I'd like us to make a thumb-sized rechargeable flashlight for people who want a proper light on them every day: mechanics, campers, dog walkers. It should ride on a pocket edge either way up, or on the peak of a cap with the beam forward, on anything up to 3 mm thick. It should also stick straight out from a steel door by itself. Not counting whatever grips the pocket, keep it within 65 mm long and 26 mm across at its widest, and under 50 g with its cell. I want one button for everything, worked by the thumb of the hand that holds it, and a way to lock the light off for travel without tools. It needs an eye for a 1 mm wrist cord too.

From a fresh, full cell I want 700 lumens for a burst and a reach of 100 m, then at least 45 minutes on high. The outside must never pass 50 °C. It has to be IP68 (2 m of water for half an hour) and survive a 1 m drop onto concrete. It takes the standard 16340 lithium cell with a raised plus end, 16.5 mm across and 34 to 36 mm long. People change that without tools, and putting it in backwards must do no harm. It charges with the cell inside, from the magnetic 5 V lead we already have. That lead needs a flat steel ring, 8 mm outside, as the minus, round a 3 mm plus contact flush with it. The light should show when it's full.

Plan on 30,000 a year. It's a premium product, so feel and finish come before the last bit of cost. We're a small turning and milling shop. We can't roll a knurl, and assembly is by hand at the bench, with a small press and soldering irons.

---

**What fills 58 mm**

The cell takes up to 36 of the 65 mm allowed, so everything else has to be short. I line the parts up from the front: lens, LED, a solid metal shelf, driver board, cell, spring, magnet. With a 34.5 mm cell, 16.6 mm lies ahead of it and 6.9 mm behind, which makes 58 mm.

The button could go in the tail or on the side. Switch, seal and button stack up 7.5 mm deep. Set behind the cell they would bring 58 to 65.5 mm, over the limit before I add a board for them, and they would take the face that has to hold on steel. So the button goes on the side of the head, over the driver, where the thumb falls. The charging contact goes opposite it.

Head and tube are one piece of 6061 aluminium. A separate head would need another thread and seal, and would put a joint in the heat's way. The cell bore is 17.0 mm. That leaves 0.7 mm of wall at the clip's neck and under the tail O-ring, and 0.65 mm under the badge flat. The body is turned from bar at both ends, then milled and hard anodised, with contact faces and press fits masked. Since we can't roll a knurl, the grip has 80 straight grooves, 0.2 mm deep, cut with a ball mill.

**Light, and the heat that comes with it**

A bought 3 A, 10 W LED is rated at 1,000 lm. A plain reflector 14 mm wide and 5.4 mm deep would miss every ray within 52° of the axis, and sin² 52° is 62% of the light. A moulded polycarbonate optic of the same depth has a lens in its middle for those rays, and its curved side wall reflects the rest. A silicone ring centres it on the LED and takes up the stack. The optic's 5.6 mm cavity mouth clears the LED's 4.9 mm diagonal, so its foot never lands on the LED.

The LED's copper board is glued to the 1.5 mm shelf with thermal adhesive. At full power about 9 W of heat enters the housing. With 44.7 g at roughly 0.9 J/gK, it stores 40 J/K, so 20 K of rise takes about 90 seconds. After that, still air decides: 43 cm² at 14 W/m²K and 20 K sheds 1.2 W. Full power is therefore a burst, and the controller must read the housing and hold it at 45 °C.

I choose a linear regulator. The cell's voltage is only a little above the LED's, so a switching converter would save at most about 1.9 W, and it needs a coil on a crowded 14.8 mm board.

**Carrying 3 A back to the cell**

Two wires take current to the LED and back to the driver, through ways in the shelf. From the driver to the cell's minus, the return uses the housing. The driver's bare rim is clamped on a bare ledge by a tinned brass ring, pressed in behind it. Current then runs down the tube to its bare end, into a brass disc in the cap, and through the spring to the cell's minus.

This also gives the lock. The cap is anodised all over, thread included, so the disc is its only electrical contact with the tube. The thread's pitch is 0.5 mm, and a quarter turn lifts the disc by 0.125 mm and breaks the circuit.

A brass stud on the driver meets the cell's raised plus end through a 7.5 mm hole in a PET washer. A reversed cell stops on the washer, 0.9 mm short of the stud.

The spring has two active coils of 0.6 mm wire, 6.2 mm mean diameter: 79,000 × 0.6⁴ / (8 × 6.2³ × 2) = 2.7 N/mm. It presses with 4 N on a 34 mm cell and 9.4 N on a 36 mm one. The tail magnet is a ring, so that the disc's dish, 2 mm deep, can reach into its bore and seat the spring there. On a flat disc a 36 mm cell would leave the spring 2.3 mm, and its four turns, two of them closed ends, stack solid at 3 mm. A reversed cell sits 0.9 mm further back, so a 36 mm one leaves 3.4 mm. With tube and spring 1 mm shorter it would leave 2.4 mm, and the cap could then crush a lithium cell.

**Button and charging**

The button is turned aluminium, trapped under a pressed-in ring. It pushes a silicone seal whose pip works a side-push switch. The switch moves 0.2 mm and the pip gives as much, so it clicks at about 0.4 mm. The flange has 1.0 mm of room, so a press on the button's edge clicks too. A light pipe in the middle shows the charge indicator through the clear seal. The indicator is a green side-view LED on the driver, which comes on when the cell is full. It sits beside the switch, because straight under the pipe the switch would hide it.

The lead's steel ring is pressed into the head. The brass plus pin sits in a nylon bush, potted from behind, and its tail meets a spring contact on the driver, which saves a wire.

**Holding on**

A screwed-on clip is out, because 0.7 mm of wall is under two turns of an M2 thread and each hole could leak. Instead a sprung collar snaps round a groove in the neck. Two separate clips would make it go both ways; one folded strip of hardened 420 stainless does the same. Its inner leg opens toward the tail, for cap peaks and lens-up carry. Its outer leg opens toward the lens.

The 14 × 10 × 1.5 mm magnet lies behind 0.5 mm of cap floor. I estimate 6 N of pull. Sticking out sideways, the light weighs 0.44 N, and even with all of that at the far end the moment is 25 N·mm. The magnet resists with 6 × 7.6 = 46 N·mm about the cap's flat.

**Other processes**

At 30,000 a year moulds pay for the optic, light pipe, bush and driver spacer, and for the silicone parts. The gates have hidden faces, with 0.5 mm of room for what is left of them: the optic's is a flat behind the bezel's lip, the bush's its inner end. Stud and pin are cold headed, and clip and disc are stamped. The cap is turned from a ribbed extrusion, so its ribs need no milling. LED, indicator, switch, spring contact, cell, magnet and O-rings are bought.

**Order at the bench**

1. Solder switch, indicator, spring contact, stud and wires to the driver, and press on its spacer.
2. Slide the driver in from the rear with its wires through the shelf. Look for the switch through its pocket, then press in the earth ring and stick on the washer.
3. Press in the charging contact. Glue the LED board and solder its wires.
4. Add the centring ring, then press in the bezel with optic and seal.
5. Fit switch seal, button and ring.
6. Fit O-ring, cell and the finished cap. Snap on the clip.

**Check against the brief**

The model doesn't yet have two changes that I call for below: its driver lacks the separate cut-off, and the relief corners of its clip are still sharp.

- Length 58 mm of the 65 allowed, 23.2 mm of 26 across the head's corners: met. Mass 44.7 g of 50 by calculation: met.
- Cell: 0.48 mm of play after anodising, 4 to 9.4 N over the length range: met. Reversed cell: it can't reach the stud, and at 36 mm long it leaves the spring 3.4 − 3 = 0.4 mm short of solid: met.
- Charging lead: 8 mm ring, 3 mm contact, flush: met. Full-charge signal: the indicator and its light pipe are there; its visibility is to be tested.
- One thumb button, and a cap that unscrews by hand to change the cell: met. Wrist cord: 1.2 mm eye for a 1 mm cord: met. Lock: 0.125 mm gap, to be proved on worn caps.
- 700 lm and 100 m: I estimate 800 lm and 6,000 cd, and √(6,000/0.25) = 155 m. To be tested. A worn cell of 0.2 ohm sags 0.58 V at 2.9 A and will give less.
- 45 minutes on high: estimated 54 at the least, to be tested. 50 °C: missed until the driver has its separate cut-off, because the controller's 45 °C limit does nothing once the regulator's transistor fails shorted. The limit itself is to be tested.
- IP68: all three rubber seals are squeezed 20 to 24%; to be tested.
- 1 m drop: to be tested. The cap is only 0.47 mm thick at the bottom of its grooves, because tube, thread and cap share 1.9 mm a side.
- Grip on 3 mm cloth and hold on steel: to be tested.
- Cost: not costed.

Two more weak spots are mine. The regulator's transistor burns up to 1.9 W on a full cell, and I estimate it close to its 150 °C limit in a hot housing, so it must be measured. If it fails shorted, nothing holds the housing at 45 °C, so before release the driver needs a separate cut-off, in series with the transistor, that opens before the housing reaches 50 °C. Room for it on the crowded board has to be worked out. The clip's collar will yield slightly at its relief corners when first fitted; I expect it to keep about 90% of its grip. Those corners are drawn sharp; they must be rounded, and the yielding and grip worked out again.

design.py (build123d, millimetres) builds the pieces and their assembly, and ends with product, the parts list, where each made piece names the folder of its shop programs. Its other words: bodies: what moves as one, the first standing still; joins: how the copies of a body hold; joints: a tree, each at 0 in the pose drawn; stops: copies that meet at the end of a range; springs: their two ends; cables: drawn only; order: each copy with the way it comes from, and how far; show: about six seconds of the product at work; comes_out: pulls right out; bends: pressed aside as the other moves; yearly: how many are made in a year; spec: the ratings, loads, sizes and flows of such a product.

FILE: design.py
"""Rechargeable pocket flashlight: side button, two-way clip, magnetic tail and charging contact."""
from math import atan, degrees, radians, tan

from build123d import *


# Names in _Z are stations along the light's axis, from the bezel's face; names in _Y are heights over that axis.
# Turned outlines are lists of (diameter, z).
LENGTH = 58
EDGE = 0.2
BEZEL_PRESS, EARTH_PRESS, RING_PRESS, DOCK_PRESS = 0.07, 0.06, 0.05, 0.04  # interference, twice the scatter at each diameter
SLIP = 0.1
GATE_ROOM = 0.5  # kept free for the vestige of a moulding's gate

# Body, outside
BODY_D, NOSE_Z, NOSE_END_Z = 20, 0.9, 4.6
HEAD_D, HEAD_Z, HEAD_END_Z, COLLAR_Z = 23.2, 7.1, 16.6, 18.8
CHEEK_D, SIDE_FLAT, PAD_Y, PAD_W, PAD_FOOT_ANGLE, PAD_FOOT_R, PAD_EDGE_R = 21.8, 10.5, 10.1, 11.8, 40, 3.5, 0.5
FLUTE_ANGLES, FLUTE_R, FLUTE_DEPTH = (26, 36, 46), 0.75, 0.3  # from the side flats
NECK_D, NECK_Z, NECK_END_Z, RING_END_Z = 18.4, 20.7, 25.3, 26.4
GRIP_D, GRIP_Z, GRIP_END_Z, WAIST_D, WAIST_L = 19.2, 28.1, 44.2, 18.6, 0.6
RIBS, RIB_R, RIB_DEPTH = 80, 0.5, 0.2  # a straight knurl, whose grooves have a ball mill's round root
BADGE_Y, BADGE_L, BADGE_R = 9.15, 10, 4
REAR_RING_Z, SHOULDER_Z = 45.7, 46.7
THREAD_D, PITCH, THREAD_Z, TUBE_END_Z = 19.2, 0.5, 49.4, 54.9  # M19.2 x 0.5, which leaves the tube 0.7 of wall, as at the neck
CREST_PLAY, FLANK_PLAY = 0.06, 0.14  # the tube's crests and flanks lie so much under size, the cap's thread CREST_PLAY over; anodising takes 0.1
PILOT_D, PILOT_L = 18.4, 0.8  # bare end of the tube
TAIL_SEAL_D, TAIL_CORD, GROOVE_D, GROOVE_Z, GROOVE_W = 18, 0.6, 18.4, 47.8, 0.9  # O-ring 18 x 0.6, stretched by 2%

# Body, inside
BEZEL_SEAT_D, SEAL_SEAT_Z = 18.4, 4.1
LAMP_BORE, SHELF_Z, SHELF_END_Z = 14.2, 8.9, 10.4
WIRE_X, WIRE_WAY_D = 5.2, 2.7
LEDGE_D, DRIVER_BORE, DRIVER_Z = 13.5, 15, 12.5
CELL_BORE, CELL_BORE_Z, CELL_BORE_CORNER = 17, 17.2, 0.3  # for a 16340 cell

# Bezel and optic
BEZEL_D, BEZEL_LAND, APERTURE_D, BEZEL_CONE_Z, BEZEL_END_Z = 19.6, (17.8, 18.6), 15.8, 1.3, 3.8
NOTCHES, NOTCH_W, NOTCH_DEPTH, NOTCH_R, NOTCH_ANGLE = 3, 7, 0.3, 0.5, 17
OPTIC_Z, OPTIC_D, OPTIC_RIM, OPTIC_H = 1.7, 17, 1.2, 5.4
EYE_D, EYE_DEPTH, EYE_SAG, STEP_D, STEP_DEPTH = 6, 0.9, 0.5, 9, 0.2
MIRROR_D, OPTIC_FOOT_D, MIRROR_R = 14, 7.4, 22
CAVITY_D, CAVITY_DEPTH, CAVITY_SAG, DRAFT = 5.6, 2.2, 0.6, 3  # the mouth clears the LED's corners, so the foot bears on the centring ring alone
FRONT_SEAL_D, FRONT_CORD = 14, 1.5  # O-ring 14 x 1.5
CENTRING_D, CENTRING_BORE, CENTRING_FLOOR, CENTRING_H = 8.8, 5, 1, 1.3  # its bore takes the corners of a domeless 3535 LED

# Boards, contacts and cell
LED_BOARD_D, LED_BOARD_T, LED_SIZE, WIRE_SLOT_W, LED_PAD_Y = 14, 1, (3.45, 3.45, 0.9), 2, 2.5
DRIVER_D, DRIVER_T, DRIVER_FLAT_Y, WIRE_HOLE_D = 14.8, 1, 6.3, 0.8
SPACER_BORE, SPACER_GAP, SLEEVE_L, PEG_X, PEG_D, PEG_PRESS, PEG_L = 1.4, 0.05, 1.3, 3.1, 1.1, 0.08, 0.9
SWITCH_Y, SWITCH_SIZE, PLUNGER_SIZE, PLUNGER_OUT, STROKE = 4.6, (3.5, 2.9, 1.4), (1.7, 1.2, 0.8), 0.65, 0.2
INDICATOR_X, INDICATOR_Y, INDICATOR_SIZE = 3, 4.3, (1.6, 1.2, 0.6)  # beside the switch, which would hide it from the window
POGO_Y, POGO_SIZE, POGO_TIP_D = -4.5, (1.4, 3, 1.4), 0.9  # the charging pin pushes its tip in by 0.6 of its 1 mm
EARTH_RING_BORE = 13.2
STUD_D, STUD_HEAD_D, STUD_HEAD_H, STUD_L = 3, 5, 1, 3.1
WASHER_D, WASHER_BORE, WASHER_T = 16.3, 7.5, 0.3
CELL_D, CELL_L, CAN_D, CAN_L, CAN_EDGE, POLE_D = 16.5, 34.5, 16.2, 33.1, 0.6, 5.6  # 16340

# Button
BUTTON_Z, BUTTON_D, BUTTON_TOP_Y, WINDOW_D = 11.8, 7.2, 10.6, 2
SWITCH_RING_D, SWITCH_RING_BORE, SWITCH_RING_LAND, SWITCH_RING_TOP_Y, SWITCH_RING_CONE = 10.6, 7.4, (8.6, 9.8), 10.4, 0.4
RING_SEAT_Y, FLANGE_D, FLANGE_T, FLANGE_GAP = 8.8, 8.4, 0.3, 1  # over twice the way to the click, for a press on the rim
SEAL_D, SEAL_WEB, SEAL_RIM, SEAL_RIM_BORE, PIP_D, PIP_TIP_D = 9.8, 0.5, 1, 8.6, 3, 2.2  # 80 Shore A
SEAL_Y, SEAL_SEAT_D, SEAL_SET, PIP_WAY_D, PIP_WAY_Y = 8, 10, 0.2, 7.5, 5.5

# Charging contact, under the head
DOCK_D, DOCK_L, DOCK_BORE, DOCK_MOUTH_D, DOCK_STEP, DOCK_WAY_D, DOCK_WAY_Y = 8, 2.2, 4, 5.5, 1.2, 3, 6.2
PIN_D, PIN_HEAD_D, PIN_HEAD_H, PIN_L = 1.5, 3, 0.5, 3.9

# Tail cap, from its mouth
CAP_D, CAP_GAP, CAP_CHAMFER, CAP_RIB_END, BAND_D, BAND_START = 20.8, 0.3, 0.3, 8.2, 19.4, 8.9
CAP_RIBS, CAP_RIB_DEPTH, CAP_GROOVE_W = 60, 0.25, 0.7
CAP_FLAT_X, CAP_ANGLE = 7.6, 10
LUG_W, LUG_R, EYE_HOLE_D, EYE_WALL = 2, 1, 1.2, 0.8  # for the wrist strap
SKIRT_D, SKIRT_L, CAP_THREAD_END, MINOR_D = 19.36, 3.1, 7.2, 18.7
MAGNET_D, MAGNET_BORE, MAGNET_T, CAP_FLOOR = 14, 10, 1.5, 0.5  # about 6 N through the floor
DISC_D, DISC_T, DISH_D, DISH_GAP = 18.5, 0.5, 7, 0.1
SPRING_D, SPRING_WIRE, SPRING_COILS, SPRING_FREE = 6.8, 0.6, 2, 7.8

# Clip. A run is a straight and the bend after it: (length, angle, inside radius).
CLIP_T, CLIP_W, CLIP_Z, COLLAR_W = 0.6, 5, 25.2, 4.4
INNER_RUNS = [(2.5, 82, 0.9), (1.3, -80, 1), (13.4, 188, 1.35), (31.1, 18, 3), (0.7, -68, 5.7), (2.4, -145, 1)]
FRONT_FOLD = 2  # which of these runs ends in it
OUTER_RUNS = [(3.4, 11, 115), (2.8, 29, 6)]
TIP_L, TIP_R, TAPER_L = 7, 1.5, 7
SLOT_W, OUTER_SLOT, INNER_SLOT_START = 1.5, (2.4, 27.5), 2.7  # along each leg from its fold; the outer one ends clear of the flare's bend
INNER_SLOT_END = 14
BACK_W, BACK_R, COLLAR_WRAP, FLARE, FLARE_R, FLARE_L = 5.4, 2, 112, 35, 1, 1.1
RELIEF_W, RELIEF_L = 1, 2
COLLAR_SET, ROOT_SET, FRONT_SET, REAR_SET = 7, 8, 3, 5  # degrees bent further than they sit: 5 N on each wing, 2 N on each leg; the front fold stops short of the blade's knee

# Worked out
AXIS_H = DOCK_Y = CAP_D / 2
CAP_Z = SHOULDER_Z + CAP_GAP
CAP_L = LENGTH - CAP_Z
DISC_SEAT = TUBE_END_Z + DISC_T - CAP_Z
MAGNET_Z = LENGTH - CAP_FLOOR - MAGNET_T
DISH_H = LENGTH - CAP_FLOOR - DISH_GAP - TUBE_END_Z - DISC_T
SPIGOT_D, NUT_D = THREAD_D - CREST_PLAY, THREAD_D + CREST_PLAY
EYE_X, EYE_Z = (BAND_D - EYE_HOLE_D) / 2 - EYE_WALL, CAP_L - EYE_HOLE_D / 2 - EYE_WALL
GATE_FLAT_X = OPTIC_D / 2 + SLIP - GATE_ROOM
INSULATOR_L = DOCK_L - GATE_ROOM
LED_Z = SHELF_Z - LED_BOARD_T
DRIVER_BACK_Z = DRIVER_Z + DRIVER_T
EARTH_RING_L = CELL_BORE_Z - DRIVER_BACK_Z
SPACER_W, SPACER_H = WIRE_WAY_D - SLIP, DRIVER_Z - SHELF_END_Z - SPACER_GAP
CELL_END_Z = DRIVER_BACK_Z + STUD_L + CELL_L
SPRING_L = TUBE_END_Z + DISH_H - CELL_END_Z
BADGE_Z = (GRIP_Z + GRIP_END_Z) / 2
BUTTON_Y = SEAL_Y + SEAL_WEB + FLANGE_GAP
PLUNGER_Y = SWITCH_Y + SWITCH_SIZE[1] / 2 + PLUNGER_OUT
BACK_ANGLE = 2 * degrees(atan(BACK_W / (NECK_D - 2 * BACK_R)))
COLLAR_RUNS = [(BACK_W / 2, -BACK_ANGLE, BACK_R), (BACK_W / 2, BACK_ANGLE - COLLAR_WRAP, NECK_D / 2), (CLIP_T + SLIP, FLARE, FLARE_R)]
FLUTE_SPOTS = [side + way * angle for side in (0, 180) for way in (1, -1) for angle in FLUTE_ANGLES]

NOSE = [(BODY_D - 2 * EDGE, NOSE_Z), (BODY_D, NOSE_Z + EDGE), (BODY_D, NOSE_END_Z), (HEAD_D, HEAD_Z)]
HEAD = [(HEAD_D, HEAD_END_Z), (BODY_D, COLLAR_Z)]
NECK = [(BODY_D, NECK_Z - EDGE), (BODY_D - 2 * EDGE, NECK_Z), (NECK_D, NECK_Z), (NECK_D, NECK_END_Z),
        (BODY_D - 2 * EDGE, NECK_END_Z), (BODY_D, NECK_END_Z + EDGE)]
GRIP = [(BODY_D, RING_END_Z), (WAIST_D, GRIP_Z - WAIST_L), (GRIP_D, GRIP_Z), (GRIP_D, GRIP_END_Z),
        (WAIST_D, GRIP_END_Z + WAIST_L), (BODY_D, REAR_RING_Z)]
SPIGOT = [(BODY_D, SHOULDER_Z), (SPIGOT_D, SHOULDER_Z), (SPIGOT_D, TUBE_END_Z - PILOT_L - (SPIGOT_D - PILOT_D) / 2),
          (PILOT_D, TUBE_END_Z - PILOT_L), (PILOT_D, TUBE_END_Z)]
FRONT_BORE = [(BEZEL_SEAT_D + 2 * EDGE, NOSE_Z), (BEZEL_SEAT_D, NOSE_Z + EDGE), (BEZEL_SEAT_D, SEAL_SEAT_Z), (LAMP_BORE, SEAL_SEAT_Z), (LAMP_BORE, SHELF_Z)]
REAR_BORE = [(CELL_BORE, TUBE_END_Z), (CELL_BORE, CELL_BORE_Z + CELL_BORE_CORNER), (CELL_BORE - 2 * CELL_BORE_CORNER, CELL_BORE_Z),
             (DRIVER_BORE + 2 * EDGE, CELL_BORE_Z), (DRIVER_BORE, CELL_BORE_Z - 2 * EDGE), (DRIVER_BORE, DRIVER_Z), (LEDGE_D, DRIVER_Z)]
SWITCH_POCKET = [(SWITCH_RING_D, RING_SEAT_Y), (SEAL_SEAT_D, SEAL_Y), (PIP_WAY_D, PIP_WAY_Y)]  # (diameter, floor)
DOCK_POCKET = [(DOCK_D, DOCK_Y - DOCK_L), (DOCK_WAY_D, DOCK_WAY_Y)]

CAP_OUTSIDE = [(CAP_D - 2 * CAP_CHAMFER, 0), (CAP_D, CAP_CHAMFER), (CAP_D, CAP_RIB_END), (BAND_D, BAND_START),
               (BAND_D, CAP_L - EDGE), (BAND_D - 2 * EDGE, CAP_L)]
CAP_INSIDE = [(SKIRT_D + 2 * EDGE, 0), (SKIRT_D, 3 * EDGE), (SKIRT_D, SKIRT_L), (NUT_D, SKIRT_L + (SKIRT_D - NUT_D) / 2),
              (NUT_D, CAP_THREAD_END), (MINOR_D, CAP_THREAD_END), (MINOR_D, DISC_SEAT), (MAGNET_D + 2 * SLIP, DISC_SEAT), (MAGNET_D + 2 * SLIP, CAP_L - CAP_FLOOR)]
BEZEL_OUTSIDE = [(BEZEL_LAND[1], 0), (BEZEL_D, NOSE_Z - EDGE), (BEZEL_D, NOSE_Z), (BEZEL_SEAT_D + BEZEL_PRESS, NOSE_Z),
                 (BEZEL_SEAT_D + BEZEL_PRESS, BEZEL_END_Z - 2 * EDGE), (BEZEL_SEAT_D - EDGE, BEZEL_END_Z)]
BEZEL_MOUTH = [(BEZEL_LAND[0], 0), (APERTURE_D, BEZEL_CONE_Z)]
BEZEL_SOCKET = [(OPTIC_D + 2 * SLIP + 2 * EDGE, BEZEL_END_Z), (OPTIC_D + 2 * SLIP, BEZEL_END_Z - 2 * EDGE), (OPTIC_D + 2 * SLIP, OPTIC_Z), (APERTURE_D, OPTIC_Z)]
EARTH_RING_OUTSIDE = [(DRIVER_BORE - EDGE, 0), (DRIVER_BORE + EARTH_PRESS, 2 * EDGE), (DRIVER_BORE + EARTH_PRESS, EARTH_RING_L)]
RING_H, LIP = SWITCH_RING_TOP_Y - RING_SEAT_Y, BUTTON_Y + FLANGE_T - RING_SEAT_Y
SWITCH_RING_OUTSIDE = [(SWITCH_RING_D - SLIP, 0), (SWITCH_RING_D + RING_PRESS, EDGE), (SWITCH_RING_D + RING_PRESS, PAD_Y - RING_SEAT_Y), (SWITCH_RING_LAND[1], RING_H)]
SWITCH_RING_MOUTH = [(SWITCH_RING_LAND[0], RING_H), (SWITCH_RING_BORE, RING_H - SWITCH_RING_CONE)]
SWITCH_RING_SOCKET = [(SEAL_RIM_BORE, 0), (SEAL_RIM_BORE, LIP), (SWITCH_RING_BORE, LIP)]
BUTTON_H = BUTTON_TOP_Y - BUTTON_Y
BUTTON_OUTSIDE = [(FLANGE_D, 0), (FLANGE_D, FLANGE_T), (BUTTON_D, FLANGE_T), (BUTTON_D, BUTTON_H - SLIP), (BUTTON_D - 2 * SLIP, BUTTON_H)]
DOCK_OUTSIDE = [(DOCK_D + DOCK_PRESS, 0), (DOCK_D + DOCK_PRESS, DOCK_L - 2 * EDGE), (DOCK_D - EDGE, DOCK_L)]
DOCK_INSIDE = [(DOCK_MOUTH_D, 0), (DOCK_MOUTH_D, DOCK_STEP), (DOCK_BORE, DOCK_STEP), (DOCK_BORE, DOCK_L)]
STUD = [(STUD_D, 0), (STUD_D, STUD_L - STUD_HEAD_H), (STUD_HEAD_D, STUD_L - STUD_HEAD_H), (STUD_HEAD_D, STUD_L - EDGE), (STUD_HEAD_D - 2 * EDGE, STUD_L)]
PIN = [(PIN_HEAD_D, 0), (PIN_HEAD_D, PIN_HEAD_H), (PIN_D, PIN_HEAD_H), (PIN_D, PIN_L)]

ON_FLOOR = (Align.CENTER, Align.CENTER, Align.MIN)


def half_section(outline):
    """The face that revolves about Z into a turned outline."""
    with BuildSketch(Plane.XZ) as section:
        Polygon(*[(d / 2, z) for d, z in outline], align=None)
    return section.sketch


def to_axis(outline):
    return [(0, outline[0][1]), *outline, (0, outline[-1][1])]


def head_outline():
    """Across the head: round cheeks, a flat on each side, and a raised pad above and below."""
    # the lower pad carries the charging contact
    foot = Vector(0, CHEEK_D / 2).rotate(Axis.Z, -PAD_FOOT_ANGLE)
    with BuildSketch() as outline:
        Circle(CHEEK_D / 2)
        Polygon((-foot.X, foot.Y), (-foot.X, -foot.Y), (PAD_W / -2 + DOCK_Y - PAD_Y, -DOCK_Y), (PAD_W / 2 - DOCK_Y + PAD_Y, -DOCK_Y),
                (foot.X, -foot.Y), (foot.X, foot.Y), (PAD_W / 2, PAD_Y), (-PAD_W / 2, PAD_Y), align=None)
        with Locations((0, -DOCK_Y)):
            Rectangle(2 * SIDE_FLAT, PAD_Y + DOCK_Y, align=(Align.CENTER, Align.MIN), mode=Mode.INTERSECT)
        fillet([v for v in outline.vertices() if abs(abs(v.X) - foot.X) < 0.01], PAD_FOOT_R)
        fillet([v for v in outline.vertices() if abs(v.Y) >= PAD_Y - 0.01], PAD_EDGE_R)
    return outline.sketch


def make_body():
    with BuildPart() as body:
        revolve(half_section(to_axis(NOSE + HEAD + NECK + GRIP + SPIGOT)), Axis.Z)
        extrude(head_outline(), LENGTH, mode=Mode.INTERSECT)
        with BuildSketch():  # flutes in the cheeks
            with Locations(*[Vector(CHEEK_D / 2 - FLUTE_DEPTH + FLUTE_R, 0).rotate(Axis.Z, angle) for angle in FLUTE_SPOTS]):
                Circle(FLUTE_R)
        extrude(amount=COLLAR_Z, mode=Mode.SUBTRACT)
        with BuildSketch(Plane.XY.offset(GRIP_Z - WAIST_L)):  # ribs of the grip
            with PolarLocations(GRIP_D / 2 - RIB_DEPTH + RIB_R, RIBS, start_angle=180 / RIBS):
                Circle(RIB_R)
        extrude(amount=GRIP_END_Z - GRIP_Z + 2 * WAIST_L, mode=Mode.SUBTRACT)
        with BuildSketch(Plane.YZ):  # badge flat
            with Locations((BADGE_Y + BADGE_R, BADGE_Z)):
                SlotCenterToCenter(BADGE_L, 2 * BADGE_R, rotation=90)
        extrude(amount=GRIP_D / 2, both=True, mode=Mode.SUBTRACT)
        with Locations((0, 0, GROOVE_Z)):  # O-ring groove
            Cylinder(BODY_D / 2, GROOVE_W, align=ON_FLOOR, mode=Mode.SUBTRACT)
            Cylinder(GROOVE_D / 2, GROOVE_W, align=ON_FLOOR)
        revolve(half_section(to_axis(FRONT_BORE)), Axis.Z, mode=Mode.SUBTRACT)
        revolve(half_section(to_axis(REAR_BORE + [(LEDGE_D, SHELF_END_Z)])), Axis.Z, mode=Mode.SUBTRACT)
        with Locations((WIRE_X, 0, SHELF_Z), (-WIRE_X, 0, SHELF_Z)):
            Cylinder(WIRE_WAY_D / 2, SHELF_END_Z - SHELF_Z, align=ON_FLOOR, mode=Mode.SUBTRACT)
        for side, pocket in ((1, SWITCH_POCKET), (-1, DOCK_POCKET)):
            for d, floor in pocket:
                with Locations(Plane((0, side * floor, BUTTON_Z), z_dir=(0, side, 0))):
                    Cylinder(d / 2, HEAD_D / 2, align=ON_FLOOR, mode=Mode.SUBTRACT)
    return body.part


def make_tail_cap():
    with BuildPart() as cap:
        revolve(half_section(to_axis(CAP_OUTSIDE)), Axis.Z)
        revolve(half_section(to_axis(CAP_INSIDE)), Axis.Z, mode=Mode.SUBTRACT)
        with BuildSketch():  # grooves between the ribs
            with PolarLocations(CAP_D / 2 - CAP_RIB_DEPTH, CAP_RIBS):
                Polygon((0, 0), (2 * CAP_RIB_DEPTH, -CAP_GROOVE_W), (2 * CAP_RIB_DEPTH, CAP_GROOVE_W), align=None)
        extrude(amount=BAND_START, mode=Mode.SUBTRACT)
        with BuildSketch(Plane.XY.offset(BAND_START)):  # a flat on the end band, with a lug left in its middle
            with Locations((CAP_FLAT_X, LUG_W / 2)):
                RectangleRounded(BAND_D / 2, BAND_D / 2, LUG_R, align=Align.MIN)
            mirror(about=Plane.XZ)
        extrude(amount=CAP_L, mode=Mode.SUBTRACT)
        with Locations(Plane((EYE_X, 0, EYE_Z), z_dir=(0, 1, 0))):
            Cylinder(EYE_HOLE_D / 2, BAND_D, mode=Mode.SUBTRACT)
    return cap.part


def make_bezel():
    with BuildPart() as bezel:
        revolve(half_section(BEZEL_OUTSIDE + BEZEL_SOCKET + BEZEL_MOUTH[::-1]), Axis.Z)
        with BuildSketch(*[Plane.YZ.rotated((0, 0, k * 360 / NOTCHES)) for k in range(NOTCHES)]):
            with Locations((0, NOTCH_DEPTH - 1)):
                RectangleRounded(NOTCH_W, 2, NOTCH_R)
        extrude(amount=BEZEL_D / 2, mode=Mode.SUBTRACT)
    return bezel.part

def make_optic():
    """Its face is at z = 0. The eye in the middle gathers the central rays, the curved wall mirrors the rest."""
    lean = tan(radians(DRAFT))
    eye = (EYE_D / 2 - EYE_DEPTH * lean, EYE_DEPTH)
    roof = (CAVITY_D / 2 - CAVITY_DEPTH * lean, OPTIC_H - CAVITY_DEPTH)
    with BuildPart() as optic:
        with BuildSketch(Plane.XZ) as section:
            with BuildLine():
                TangentArc((0, EYE_DEPTH - EYE_SAG), eye, tangent=(1, 0))
                Polyline(eye, (EYE_D / 2, STEP_DEPTH), (STEP_D / 2 - STEP_DEPTH, STEP_DEPTH), (STEP_D / 2, 0),
                         (OPTIC_D / 2, 0), (OPTIC_D / 2, OPTIC_RIM), (MIRROR_D / 2, OPTIC_RIM))
                RadiusArc((MIRROR_D / 2, OPTIC_RIM), (OPTIC_FOOT_D / 2, OPTIC_H), -MIRROR_R)
                Polyline((OPTIC_FOOT_D / 2, OPTIC_H), (CAVITY_D / 2, OPTIC_H), roof, (roof[0] - EDGE, roof[1]))
                TangentArc((0, roof[1] + CAVITY_SAG), (roof[0] - EDGE, roof[1]), tangent=(1, 0))
                Line((0, roof[1] + CAVITY_SAG), (0, EYE_DEPTH - EYE_SAG))
            make_face()
            fillet([section.vertices().sort_by_distance(p)[0] for p in (eye, (MIRROR_D / 2, OPTIC_RIM))], 2 * EDGE)
        revolve(axis=Axis.Z)
        split(bisect_by=Plane.YZ.offset(GATE_FLAT_X), keep=Keep.BOTTOM)  # flat for the gate, behind the bezel's lip
    return optic.part

def make_centring_ring():
    """Drawn free: the optic's foot squeezes it by a fifth, which takes up the stack from bezel to shelf."""
    seat = OPTIC_FOOT_D + 2 * EDGE
    with BuildPart() as ring:
        revolve(half_section([(CENTRING_BORE, 0), (CENTRING_D, 0), (CENTRING_D, CENTRING_H), (seat + 2 * (CENTRING_H - CENTRING_FLOOR), CENTRING_H),
                              (seat, CENTRING_FLOOR), (CENTRING_BORE, CENTRING_FLOOR)]), Axis.Z)
    return ring.part


def make_led_board():
    """A solid copper core. Its two solder pads lie on the top, beside the slots that the wires come up through."""
    with BuildPart() as board:
        Cylinder(LED_BOARD_D / 2, LED_BOARD_T, align=ON_FLOOR)
        with BuildSketch():
            with PolarLocations(WIRE_X + LED_BOARD_D / 4, 2):
                SlotCenterToCenter(LED_BOARD_D / 2, WIRE_SLOT_W)
        extrude(amount=LED_BOARD_T, mode=Mode.SUBTRACT)
    return board.part


def make_led():
    with BuildPart() as led:
        Box(*LED_SIZE, align=ON_FLOOR)
    return led.part


def make_driver_board():
    """The flats clear the seal's pip and the charging pin."""
    with BuildPart() as board:
        Cylinder(DRIVER_D / 2, DRIVER_T, align=ON_FLOOR)
        Box(DRIVER_D, 2 * DRIVER_FLAT_Y, DRIVER_T, align=ON_FLOOR, mode=Mode.INTERSECT)
        with PolarLocations(WIRE_X, 2):
            Hole(WIRE_HOLE_D / 2)
        with PolarLocations(PEG_X, 2):
            Hole(PEG_D / 2)
    return board.part


def make_driver_spacer():
    """Its sleeves go into the shelf's wire ways and its pegs into the driver, which keys the switch under the button.
    The bar backs the driver behind the plus stud when the light is dropped."""
    with BuildPart() as spacer:
        with BuildSketch():
            SlotCenterToCenter(2 * WIRE_X, SPACER_W)
        extrude(amount=SPACER_H)
        with Locations((WIRE_X, 0, -SLEEVE_L), (-WIRE_X, 0, -SLEEVE_L)):
            Cylinder(SPACER_W / 2, SLEEVE_L, align=ON_FLOOR)
        with Locations((PEG_X, 0, SPACER_H), (-PEG_X, 0, SPACER_H)):
            Cylinder((PEG_D + PEG_PRESS) / 2, PEG_L, align=ON_FLOOR)
        circles = spacer.edges().filter_by(GeomType.CIRCLE).group_by(Axis.Z)
        chamfer(circles[0] + circles[-1], EDGE)
        with PolarLocations(WIRE_X, 2):
            Hole(SPACER_BORE / 2)
    return spacer.part


def make_pogo_pin():
    """Drawn as fitted, with its tip on the charging pin's tail."""
    with BuildPart() as pogo:
        Box(*POGO_SIZE, align=ON_FLOOR)
        with Locations(Plane((0, 0, POGO_SIZE[2] / 2), z_dir=(0, -1, 0))):
            Cylinder(POGO_TIP_D / 2, DOCK_Y - PIN_L + POGO_Y, align=ON_FLOOR)
    return pogo.part


def make_switch_body():
    with BuildPart() as switch:
        Box(*SWITCH_SIZE, align=ON_FLOOR)
        with Locations((0, SWITCH_SIZE[1] / 2, SWITCH_SIZE[2] / 2)):
            Box(PLUNGER_SIZE[0] + SLIP, 2 * (PLUNGER_SIZE[1] - PLUNGER_OUT + STROKE), PLUNGER_SIZE[2] + SLIP, mode=Mode.SUBTRACT)
    return switch.part


def make_switch_plunger():
    with BuildPart() as plunger:
        with Locations((0, SWITCH_SIZE[1] / 2 + PLUNGER_OUT - PLUNGER_SIZE[1] / 2, SWITCH_SIZE[2] / 2)):
            Box(*PLUNGER_SIZE)
    return plunger.part


def make_indicator():
    """Shines up past the switch, through the seal and into the window."""
    with BuildPart() as indicator:
        Box(*INDICATOR_SIZE, align=ON_FLOOR)
    return indicator.part


def make_earth_ring():
    """Pressed in after the driver, it clamps the board's bare rim on the ledge."""
    with BuildPart() as ring:
        revolve(half_section(to_axis(EARTH_RING_OUTSIDE)), Axis.Z)
        Hole(EARTH_RING_BORE / 2)
    return ring.part


def make_plus_stud():
    with BuildPart() as stud:
        revolve(half_section(to_axis(STUD)), Axis.Z)
    return stud.part


def make_cell_washer():
    """Covers the earthed step and ring. A reversed cell stops on it, clear of them and of the plus stud."""
    with BuildPart() as washer:
        Cylinder(WASHER_D / 2, WASHER_T, align=ON_FLOOR)
        Hole(WASHER_BORE / 2)
    return washer.part


def make_switch_seal():
    """Drawn free. The switch ring squeezes its rim by a fifth; the button dishes its web by SEAL_SET, which holds the button up
    against the ring and brings the pip down onto the plunger."""
    pip = PLUNGER_Y + SEAL_SET - SEAL_Y
    with BuildPart() as seal:
        revolve(half_section(to_axis([(PIP_TIP_D, pip), (PIP_D, 0), (SEAL_D, 0), (SEAL_D, SEAL_RIM), (SEAL_RIM_BORE, SEAL_RIM), (SEAL_RIM_BORE, SEAL_WEB)])), Axis.Z)
    return seal.part


def make_button():
    with BuildPart() as button:
        revolve(half_section(to_axis(BUTTON_OUTSIDE)), Axis.Z)
        Hole(WINDOW_D / 2)
    return button.part


def make_window():
    """Light pipe for the indicator; its head is the boss that presses the seal."""
    with BuildPart() as window:
        revolve(half_section(to_axis([(PIP_D, -FLANGE_GAP - SEAL_SET), (PIP_D, 0), (WINDOW_D - SLIP, 0), (WINDOW_D - SLIP, BUTTON_H)])), Axis.Z)
    return window.part


def make_switch_ring():
    with BuildPart() as ring:
        revolve(half_section(SWITCH_RING_OUTSIDE + SWITCH_RING_MOUTH + SWITCH_RING_SOCKET[::-1]), Axis.Z)
    return ring.part


def make_charging_ring():
    with BuildPart() as ring:
        revolve(half_section(DOCK_OUTSIDE + DOCK_INSIDE[::-1]), Axis.Z)
    return ring.part


def make_charging_insulator():
    """Its inner end carries the gate, and stops short in the ring's bore, which leaves a well for the potting resin."""
    with BuildPart() as bush:
        revolve(half_section(to_axis([(d - SLIP, z) for d, z in DOCK_INSIDE])), Axis.Z)
        revolve(half_section(to_axis([(d + SLIP, z) for d, z in PIN])), Axis.Z, mode=Mode.SUBTRACT)
        split(bisect_by=Plane.XY.offset(INSULATOR_L), keep=Keep.BOTTOM)
    return bush.part


def make_charging_pin():
    with BuildPart() as pin:
        revolve(half_section(to_axis(PIN)), Axis.Z)
    return pin.part


def make_contact_disc():
    """The rim is clamped between tube and cap; the dish seats the spring, down in the magnet's bore."""
    cone = lambda z: to_axis([(DISH_D + 2 * DISH_H, z), (DISH_D, z + DISH_H)])
    with BuildPart() as disc:
        Cylinder(DISC_D / 2, DISC_T, align=ON_FLOOR)
        revolve(half_section(cone(DISC_T)), Axis.Z)
        revolve(half_section(cone(0)), Axis.Z, mode=Mode.SUBTRACT)
    return disc.part


def make_tail_spring():
    with BuildPart() as spring:
        Cylinder(SPRING_D / 2, SPRING_L, align=ON_FLOOR)
        Hole(SPRING_D / 2 - SPRING_WIRE)
    return spring.part


def make_magnet():
    with BuildPart() as magnet:
        Cylinder(MAGNET_D / 2, MAGNET_T, align=ON_FLOOR)
        Hole(MAGNET_BORE / 2)
        chamfer(magnet.edges().filter_by(GeomType.CIRCLE), EDGE)
    return magnet.part


def make_o_ring(bore, cord):
    with BuildPart() as ring:
        Torus((bore + cord) / 2, cord / 2)
    return ring.part


def make_cell_can():
    with BuildPart() as can:
        Cylinder(CAN_D / 2, CAN_L, align=ON_FLOOR)
        fillet(can.edges().filter_by(GeomType.CIRCLE), CAN_EDGE)
    return can.part


def make_cell_sleeve():
    top = CAN_L + CAN_EDGE / 2
    with BuildPart() as sleeve:
        revolve(half_section([(CAN_D, CAN_EDGE), (CELL_D, CAN_EDGE), (CELL_D, top), (POLE_D, top), (POLE_D, CAN_L), (CAN_D, CAN_L)]), Axis.Z)
    return sleeve.part


def make_cell_pole():
    with BuildPart() as pole:
        with Locations((0, 0, CAN_L)):
            Cylinder(POLE_D / 2, CELL_L - CAN_L, align=ON_FLOOR)
    return pole.part


def strip_line(runs, tip):
    """The edges along the middle of the clip's strip, from the back of the collar."""
    at, way, edges = Vector(0, (NECK_D + CLIP_T) / 2), Vector(1, 0), []
    with BuildLine():
        for straight, angle, radius in runs:
            edges += [Line(at, at + way * straight), JernArc(at + way * straight, way, radius + CLIP_T / 2, angle)]
            at, way = edges[-1] @ 1, edges[-1] % 1
        edges.append(Line(at, at + way * tip))
    return edges


def on_strip(start, end):
    """The plane of the blade between two points of its middle line, with its origin at the second."""
    way = end - start
    return Plane(end, x_dir=way, z_dir=(-way.Y, way.X, 0))


def slot(leg, start, end):
    a, b = (Wire(leg).position_at(s, PositionMode.LENGTH) for s in (start, end))
    with BuildSketch(on_strip(a, b)) as sketch:
        SlotOverall((b - a).length, SLOT_W, align=(Align.MAX, Align.CENTER))
    return sketch.sketch


def make_clip():
    """The blade starts along +x from the collar's rear edge; the light's axis is the x axis."""
    blade, fold = strip_line(INNER_RUNS + OUTER_RUNS, TIP_L), 2 * len(INNER_RUNS)
    wing = strip_line(COLLAR_RUNS, FLARE_L)
    with BuildPart() as collar:
        with BuildSketch(Plane.ZY):
            trace(wing, CLIP_T)
        extrude(amount=-COLLAR_W)
        tip = collar.faces().sort_by_distance(Plane.ZY.from_local_coords(wing[-1] @ 1) + (COLLAR_W / 2, 0, 0))[0]
        fillet(tip.edges().sort_by(SortBy.LENGTH)[:2], FLARE_R)
        mirror(about=Plane.XY)
        with BuildSketch(Plane.XZ):  # relief on both sides of the blade's root
            with Locations((COLLAR_W, 0)):
                Rectangle(2 * RELIEF_L, CLIP_W + 2 * RELIEF_W)
        extrude(amount=-BODY_D, mode=Mode.SUBTRACT)
    with BuildPart() as outer_leg:
        with BuildSketch():
            trace(blade[fold:], CLIP_T)
        extrude(amount=CLIP_W / 2, both=True)
        extrude(slot(blade[fold:], *OUTER_SLOT), CLIP_W, both=True, mode=Mode.SUBTRACT)
        with BuildSketch(on_strip(blade[-1] @ 0, blade[-1] @ 1)):  # tapered, round tip
            Rectangle(2 * TAPER_L, 2 * CLIP_W)
            Polygon((-TAPER_L, -CLIP_W / 2), (-TIP_R, -TIP_R), (-TIP_R, TIP_R), (-TAPER_L, CLIP_W / 2), align=None, mode=Mode.SUBTRACT)
            with Locations((-TIP_R, 0)):
                Circle(TIP_R, mode=Mode.SUBTRACT)
        extrude(amount=CLIP_W, both=True, mode=Mode.SUBTRACT)
    with BuildPart() as clip:
        with BuildSketch():
            trace(blade[:fold], CLIP_T)
        extrude(amount=CLIP_W / 2, both=True)
        extrude(slot(blade[2 * FRONT_FOLD + 2:fold], INNER_SLOT_START, INNER_SLOT_END), CLIP_T, both=True, mode=Mode.SUBTRACT)
        add([outer_leg.part, collar.part])
    return clip.part


if __name__ == "__main__":
    light = Pos(0, 0, AXIS_H) * Plane.YZ.location  # z along the light toward its tail, y up
    back = lambda z: light * Pos(0, 0, z)
    forward = lambda z: back(z) * Rot(0, 180, 0)
    up = lambda y: Pos(BUTTON_Z, 0, AXIS_H + y)
    switch = forward(DRIVER_Z) * Pos(0, SWITCH_Y)
    assembly = Compound(children=[
        light * make_body(),  # Body-1
        light * Rot(0, 0, 90 + NOTCH_ANGLE) * make_bezel(),  # Bezel-1
        back(OPTIC_Z) * make_optic(),  # Optic-1
        back((OPTIC_Z + OPTIC_RIM + SEAL_SEAT_Z) / 2) * make_o_ring(FRONT_SEAL_D, FRONT_CORD),  # Front O-ring-1
        forward(LED_Z) * make_centring_ring(),  # Centring ring-1
        forward(LED_Z) * make_led(),  # LED-1
        forward(SHELF_Z) * make_led_board(),  # LED board-1
        back(DRIVER_Z - SPACER_H) * make_driver_spacer(),  # Driver spacer-1
        forward(DRIVER_BACK_Z) * make_driver_board(),  # Driver board-1
        switch * make_switch_body(),  # Switch body-1
        switch * make_switch_plunger(),  # Switch plunger-1
        forward(DRIVER_Z) * Pos(INDICATOR_X, INDICATOR_Y) * make_indicator(),  # Indicator-1
        forward(DRIVER_Z) * Pos(0, POGO_Y) * make_pogo_pin(),  # Pogo pin-1
        back(DRIVER_BACK_Z) * make_earth_ring(),  # Earth ring-1
        back(DRIVER_BACK_Z) * make_plus_stud(),  # Plus stud-1
        back(CELL_BORE_Z) * make_cell_washer(),  # Cell washer-1
        up(SEAL_Y) * make_switch_seal(),  # Switch seal-1
        up(BUTTON_Y) * make_button(),  # Button-1
        up(BUTTON_Y) * make_window(),  # Window-1
        up(RING_SEAT_Y) * make_switch_ring(),  # Switch ring-1
        up(-DOCK_Y) * make_charging_ring(),  # Charging ring-1
        up(-DOCK_Y) * make_charging_insulator(),  # Charging insulator-1
        up(-DOCK_Y) * make_charging_pin(),  # Charging pin-1
        forward(CELL_END_Z) * make_cell_can(),  # Cell can-1
        forward(CELL_END_Z) * make_cell_sleeve(),  # Cell sleeve-1
        forward(CELL_END_Z) * make_cell_pole(),  # Cell pole-1
        back(GROOVE_Z + GROOVE_W / 2) * make_o_ring(GROOVE_D, TAIL_CORD),  # Tail O-ring-1
        back(CAP_Z) * Rot(0, 0, CAP_ANGLE) * make_tail_cap(),  # Tail cap-1
        back(MAGNET_Z) * make_magnet(),  # Magnet-1
        back(TUBE_END_Z) * make_contact_disc(),  # Contact disc-1
        back(CELL_END_Z) * make_tail_spring(),  # Tail spring-1
        Pos(CLIP_Z, 0, AXIS_H) * Rot(0, 0, 180) * make_clip(),  # Clip-1
    ])

ALUMINIUM, BLACK, COPPER = "aluminium 6061-T6", "#1c1c1e anodised aluminium", "#c8702a anodised aluminium"
CELL = "lithium-ion cell 16340, 3.7 V, 0.7 Ah, 5 A high drain, with protection circuit"
LED = "white LED 3535, 3 A, 10 W, 1000 lm, on a 14 mm copper-core board"
SWITCH = "side-push tactile switch 3.5 x 2.9, surface mount, 2.2 N"
MADE = {
    "Body": (ALUMINIUM, BLACK), "Tail cap": (ALUMINIUM, BLACK), "Button": (ALUMINIUM, BLACK),
    "Bezel": (ALUMINIUM, COPPER), "Switch ring": (ALUMINIUM, COPPER),
    "Optic": ("PC", "clear"), "Window": ("PC", "#3a3a3c clear plastic"), "Switch seal": ("silicone", "clear"),
    "Centring ring": ("silicone", "white rubber"), "Charging insulator": ("PA6", "black plastic"),
    "Driver board": ("FR4", "green plastic"), "Driver spacer": ("PA6", "black plastic"), "Cell washer": ("PET", "black plastic"),
    "Earth ring": ("brass C360", "tin"), "Plus stud": ("brass C260", "gold"), "Charging pin": ("brass C260", "gold"),
    "Contact disc": ("brass C260", "gold"), "Charging ring": ("free-cutting steel 11SMnPb30", "nickel"),
    "Tail spring": ("spring steel", "gold"), "Clip": ("stainless steel 420", "blackened steel"),
}
pieces = {name: {"folder": name.lower().replace(" ", "_"), "material": material, "finish": finish} for name, (material, finish) in MADE.items()}
pieces["Clip"]["flexible"] = True
pieces["Body"]["threads"] = [{"male": True, "d": THREAD_D, "pitch": PITCH, "from": [0, 0, TUBE_END_Z - PILOT_L], "to": [0, 0, THREAD_Z]}]
pieces["Tail cap"]["threads"] = [{"male": False, "d": THREAD_D, "pitch": PITCH, "from": [0, 0, SKIRT_L], "to": [0, 0, CAP_THREAD_END]}]
pieces |= {
    "Front O-ring": {"bought": f"ORING {FRONT_SEAL_D}x{FRONT_CORD}", "material": "silicone", "finish": "grey rubber"},
    "Tail O-ring": {"bought": f"ORING {TAIL_SEAL_D}x{TAIL_CORD}", "material": "rubber NBR"},
    "Magnet": {"bought": f"ring magnet {MAGNET_D} x {MAGNET_BORE} x {MAGNET_T}, magnetised along, neodymium N45M", "material": "neodymium", "finish": "nickel", "grams": 0.85},
    "LED board": {"bought": LED, "material": "copper", "finish": "white paint", "grams": 1.3},
    "LED": {"bought": LED, "material": "ceramic", "finish": "yellow plastic", "grams": 0.03},
    "Pogo pin": {"bought": "right-angle spring-loaded contact, surface mount, 1 A, 0.8 N", "material": "brass", "finish": "gold", "grams": 0.04},
    "Switch body": {"bought": SWITCH, "material": "pa6", "finish": "black plastic", "grams": 0.03},
    "Switch plunger": {"bought": SWITCH, "material": "pa6", "finish": "grey plastic", "grams": 0.005},
    "Indicator": {"bought": "side-view LED 1.6 x 1.2 x 0.6, green, surface mount", "material": "FR4", "finish": "green plastic", "grams": 0.002},
    # can, sleeve and pole are one bought cell, with its protection circuit inside the can
    "Cell can": {"bought": CELL, "material": "nickel steel can with filling", "finish": "steel", "grams": 17.5},
    "Cell sleeve": {"bought": CELL, "material": "pp", "finish": "black plastic", "grams": 0.5},
    "Cell pole": {"bought": CELL, "material": "stainless steel", "finish": "stainless steel", "grams": 0.3},
}


at = lambda z, y=0, side=0: [z, side, AXIS_H + y]
wire = lambda d, colour, *ends: {"d": d, "finish": colour + " rubber", "through": [["housing", *end] for end in ends]}
put = lambda way, travel, *names: {"put": [n if n[0] == "@" else n + "-1" for n in names], "from": way, "travel": travel}
first = lambda *names: {"put": [n + "-1" for n in names]}
FRONT, REAR, ABOVE, BELOW = [-1, 0, 0], [1, 0, 0], [0, 0, 1], [0, 0, -1]

product = {
    "name": "Side-button pocket flashlight",
    "yearly": 30000,
    "pieces": pieces,
    # The plunger is listed with the button, which drives it through the seal's pip
    "bodies": {"housing": ["Body-1"], "button": ["Button-1", "Window-1", "Switch plunger-1"],
               "cap": ["Tail cap-1", "Magnet-1", "Contact disc-1", "Tail spring-1"]},

    # Bezel, switch ring and charging ring are pressed in wet with retaining compound, which locks and seals them
    # The LED board's glue is thermal adhesive; that of the charging pin and its insulator is potting resin; the washer is self-adhesive.
    "joins": [[a + "-1", b + "-1", how] for a, b, how in [
        ("Bezel", "Body", "press"), ("Switch ring", "Body", "press"), ("Charging ring", "Body", "press"), ("Earth ring", "Body", "press"),
        ("Driver spacer", "Driver board", "press"), ("Pogo pin", "Driver board", "solder"), ("Plus stud", "Driver board", "solder"), ("Switch body", "Driver board", "solder"), ("Indicator", "Driver board", "solder"),
        ("LED", "LED board", "solder"), ("LED board", "Body", "glue"), ("Cell washer", "Earth ring", "glue"), ("Window", "Button", "glue"),
        ("Charging insulator", "Charging ring", "glue"), ("Charging pin", "Charging insulator", "glue"),
        ("Magnet", "Tail cap", "glue"), ("Contact disc", "Tail cap", "glue"), ("Tail spring", "Contact disc", "solder"), ("Clip", "Body", "snap")]],
    "joints": [
        # The range is the switch's own; the pip gives too, so the button clicks at 0.4 and its flange lands at 1
        {"name": "press", "type": "slide", "on": "housing", "moves": "button", "at": at(BUTTON_Z, BUTTON_Y), "axis": BELOW, "range": [0, STROKE]},
        # The thread lets go within eight turns; the rest of the range draws the cap clear of it
        {"name": "unscrew", "type": "screw", "on": "housing", "moves": "cap", "at": at(CAP_Z), "axis": REAR, "pitch": PITCH,
         "range": [0, round(360 * (TUBE_END_Z - GROOVE_Z - GROOVE_W) / PITCH)], "comes_out": True}],
    "stops": [{"joint": "press", "at": 0, "between": ["Button-1", "Switch ring-1"]},
              {"joint": "press", "at": STROKE, "between": ["Switch plunger-1", "Switch body-1"]},
              {"joint": "unscrew", "at": 0, "between": ["Contact disc-1", "Body-1"]}],
    "bends": [["Switch seal-1", "Window-1"]],
    # The spring is soldered to the disc and presses on the cell, which it leaves as the cap comes off
    "springs": [{"copy": "Tail spring-1", "from": ["housing", at(CELL_END_Z)], "to": ["cap", at(CELL_END_Z + SPRING_L)]}],
    # 24 AWG, soldered to the driver first. They are led through the shelf ahead of it, then cut to length and soldered on top of the LED board.
    "cables": [wire(1.3, colour, (at(DRIVER_Z, side=side), FRONT), (at(LED_Z, side=side), FRONT), (at(LED_Z, LED_PAD_Y, side), REAR))
               for colour, side in (("red", -WIRE_X), ("black", WIRE_X))],

    "order": [
        first("Body"),
        {"group": "driver", "steps": [first("Driver board"), put(FRONT, 5, "Switch body", "Switch plunger"), put(FRONT, 5, "Indicator"), put(FRONT, 5, "Pogo pin"),
                                      put(REAR, 5, "Plus stud"), put(FRONT, 5, "Driver spacer")]},
        put(REAR, 47, "@driver"), put(REAR, 45, "Earth ring"), put(REAR, 40, "Cell washer"),  # the switch is seen through its pocket before the ring goes in
        {"group": "dock", "steps": [first("Charging ring"), put(BELOW, 5, "Charging insulator"), put(BELOW, 5, "Charging pin")]},
        put(BELOW, 5, "@dock"),
        put(FRONT, 12, "LED board", "LED"), put(FRONT, 12, "Centring ring"),
        {"group": "lens", "steps": [first("Bezel"), put(REAR, 6, "Optic"), put(REAR, 8, "Front O-ring")]},
        put(FRONT, 10, "@lens"),
        put(ABOVE, 6, "Switch seal"),
        {"group": "key", "steps": [first("Button"), put(BELOW, 4, "Window")]},
        put(ABOVE, 4, "@key"), put(ABOVE, 4, "Switch ring"),
        put(REAR, 8, "Tail O-ring"), put(REAR, 40, "Cell can", "Cell sleeve", "Cell pole"),
        {"group": "contact", "steps": [first("Contact disc"), put(FRONT, 6, "Tail spring")]},  # soldered away from the magnet
        {"group": "tail", "steps": [first("Tail cap"), put(FRONT, 12, "Magnet"), put(FRONT, 12, "@contact")]},
        put(REAR, 10, "@tail"),
        put([0, -1, 0], 20, "Clip")],
    "show": [{"move": {"press": STROKE}, "seconds": 0.5}, {"light": True, "seconds": 0.5},
             {"move": {"press": 0}, "seconds": 1.5},
             {"move": {"press": STROKE}, "seconds": 0.5}, {"light": False, "seconds": 0.3},
             {"move": {"press": 0}, "seconds": 0.5},
             {"move": {"unscrew": 360}, "seconds": 1.2}, {"move": {"unscrew": 0}, "seconds": 1.2}],
    # The cell gives 3.7 V and is charged from 5 V; the hours are the least on the high level, which the driver turns down to keep the housing at 45 C
    "spec": {"size": [LENGTH, None, None], "grams": 44.7, "volts": 3.7, "run_hours": 0.9, "ip": 68},
}
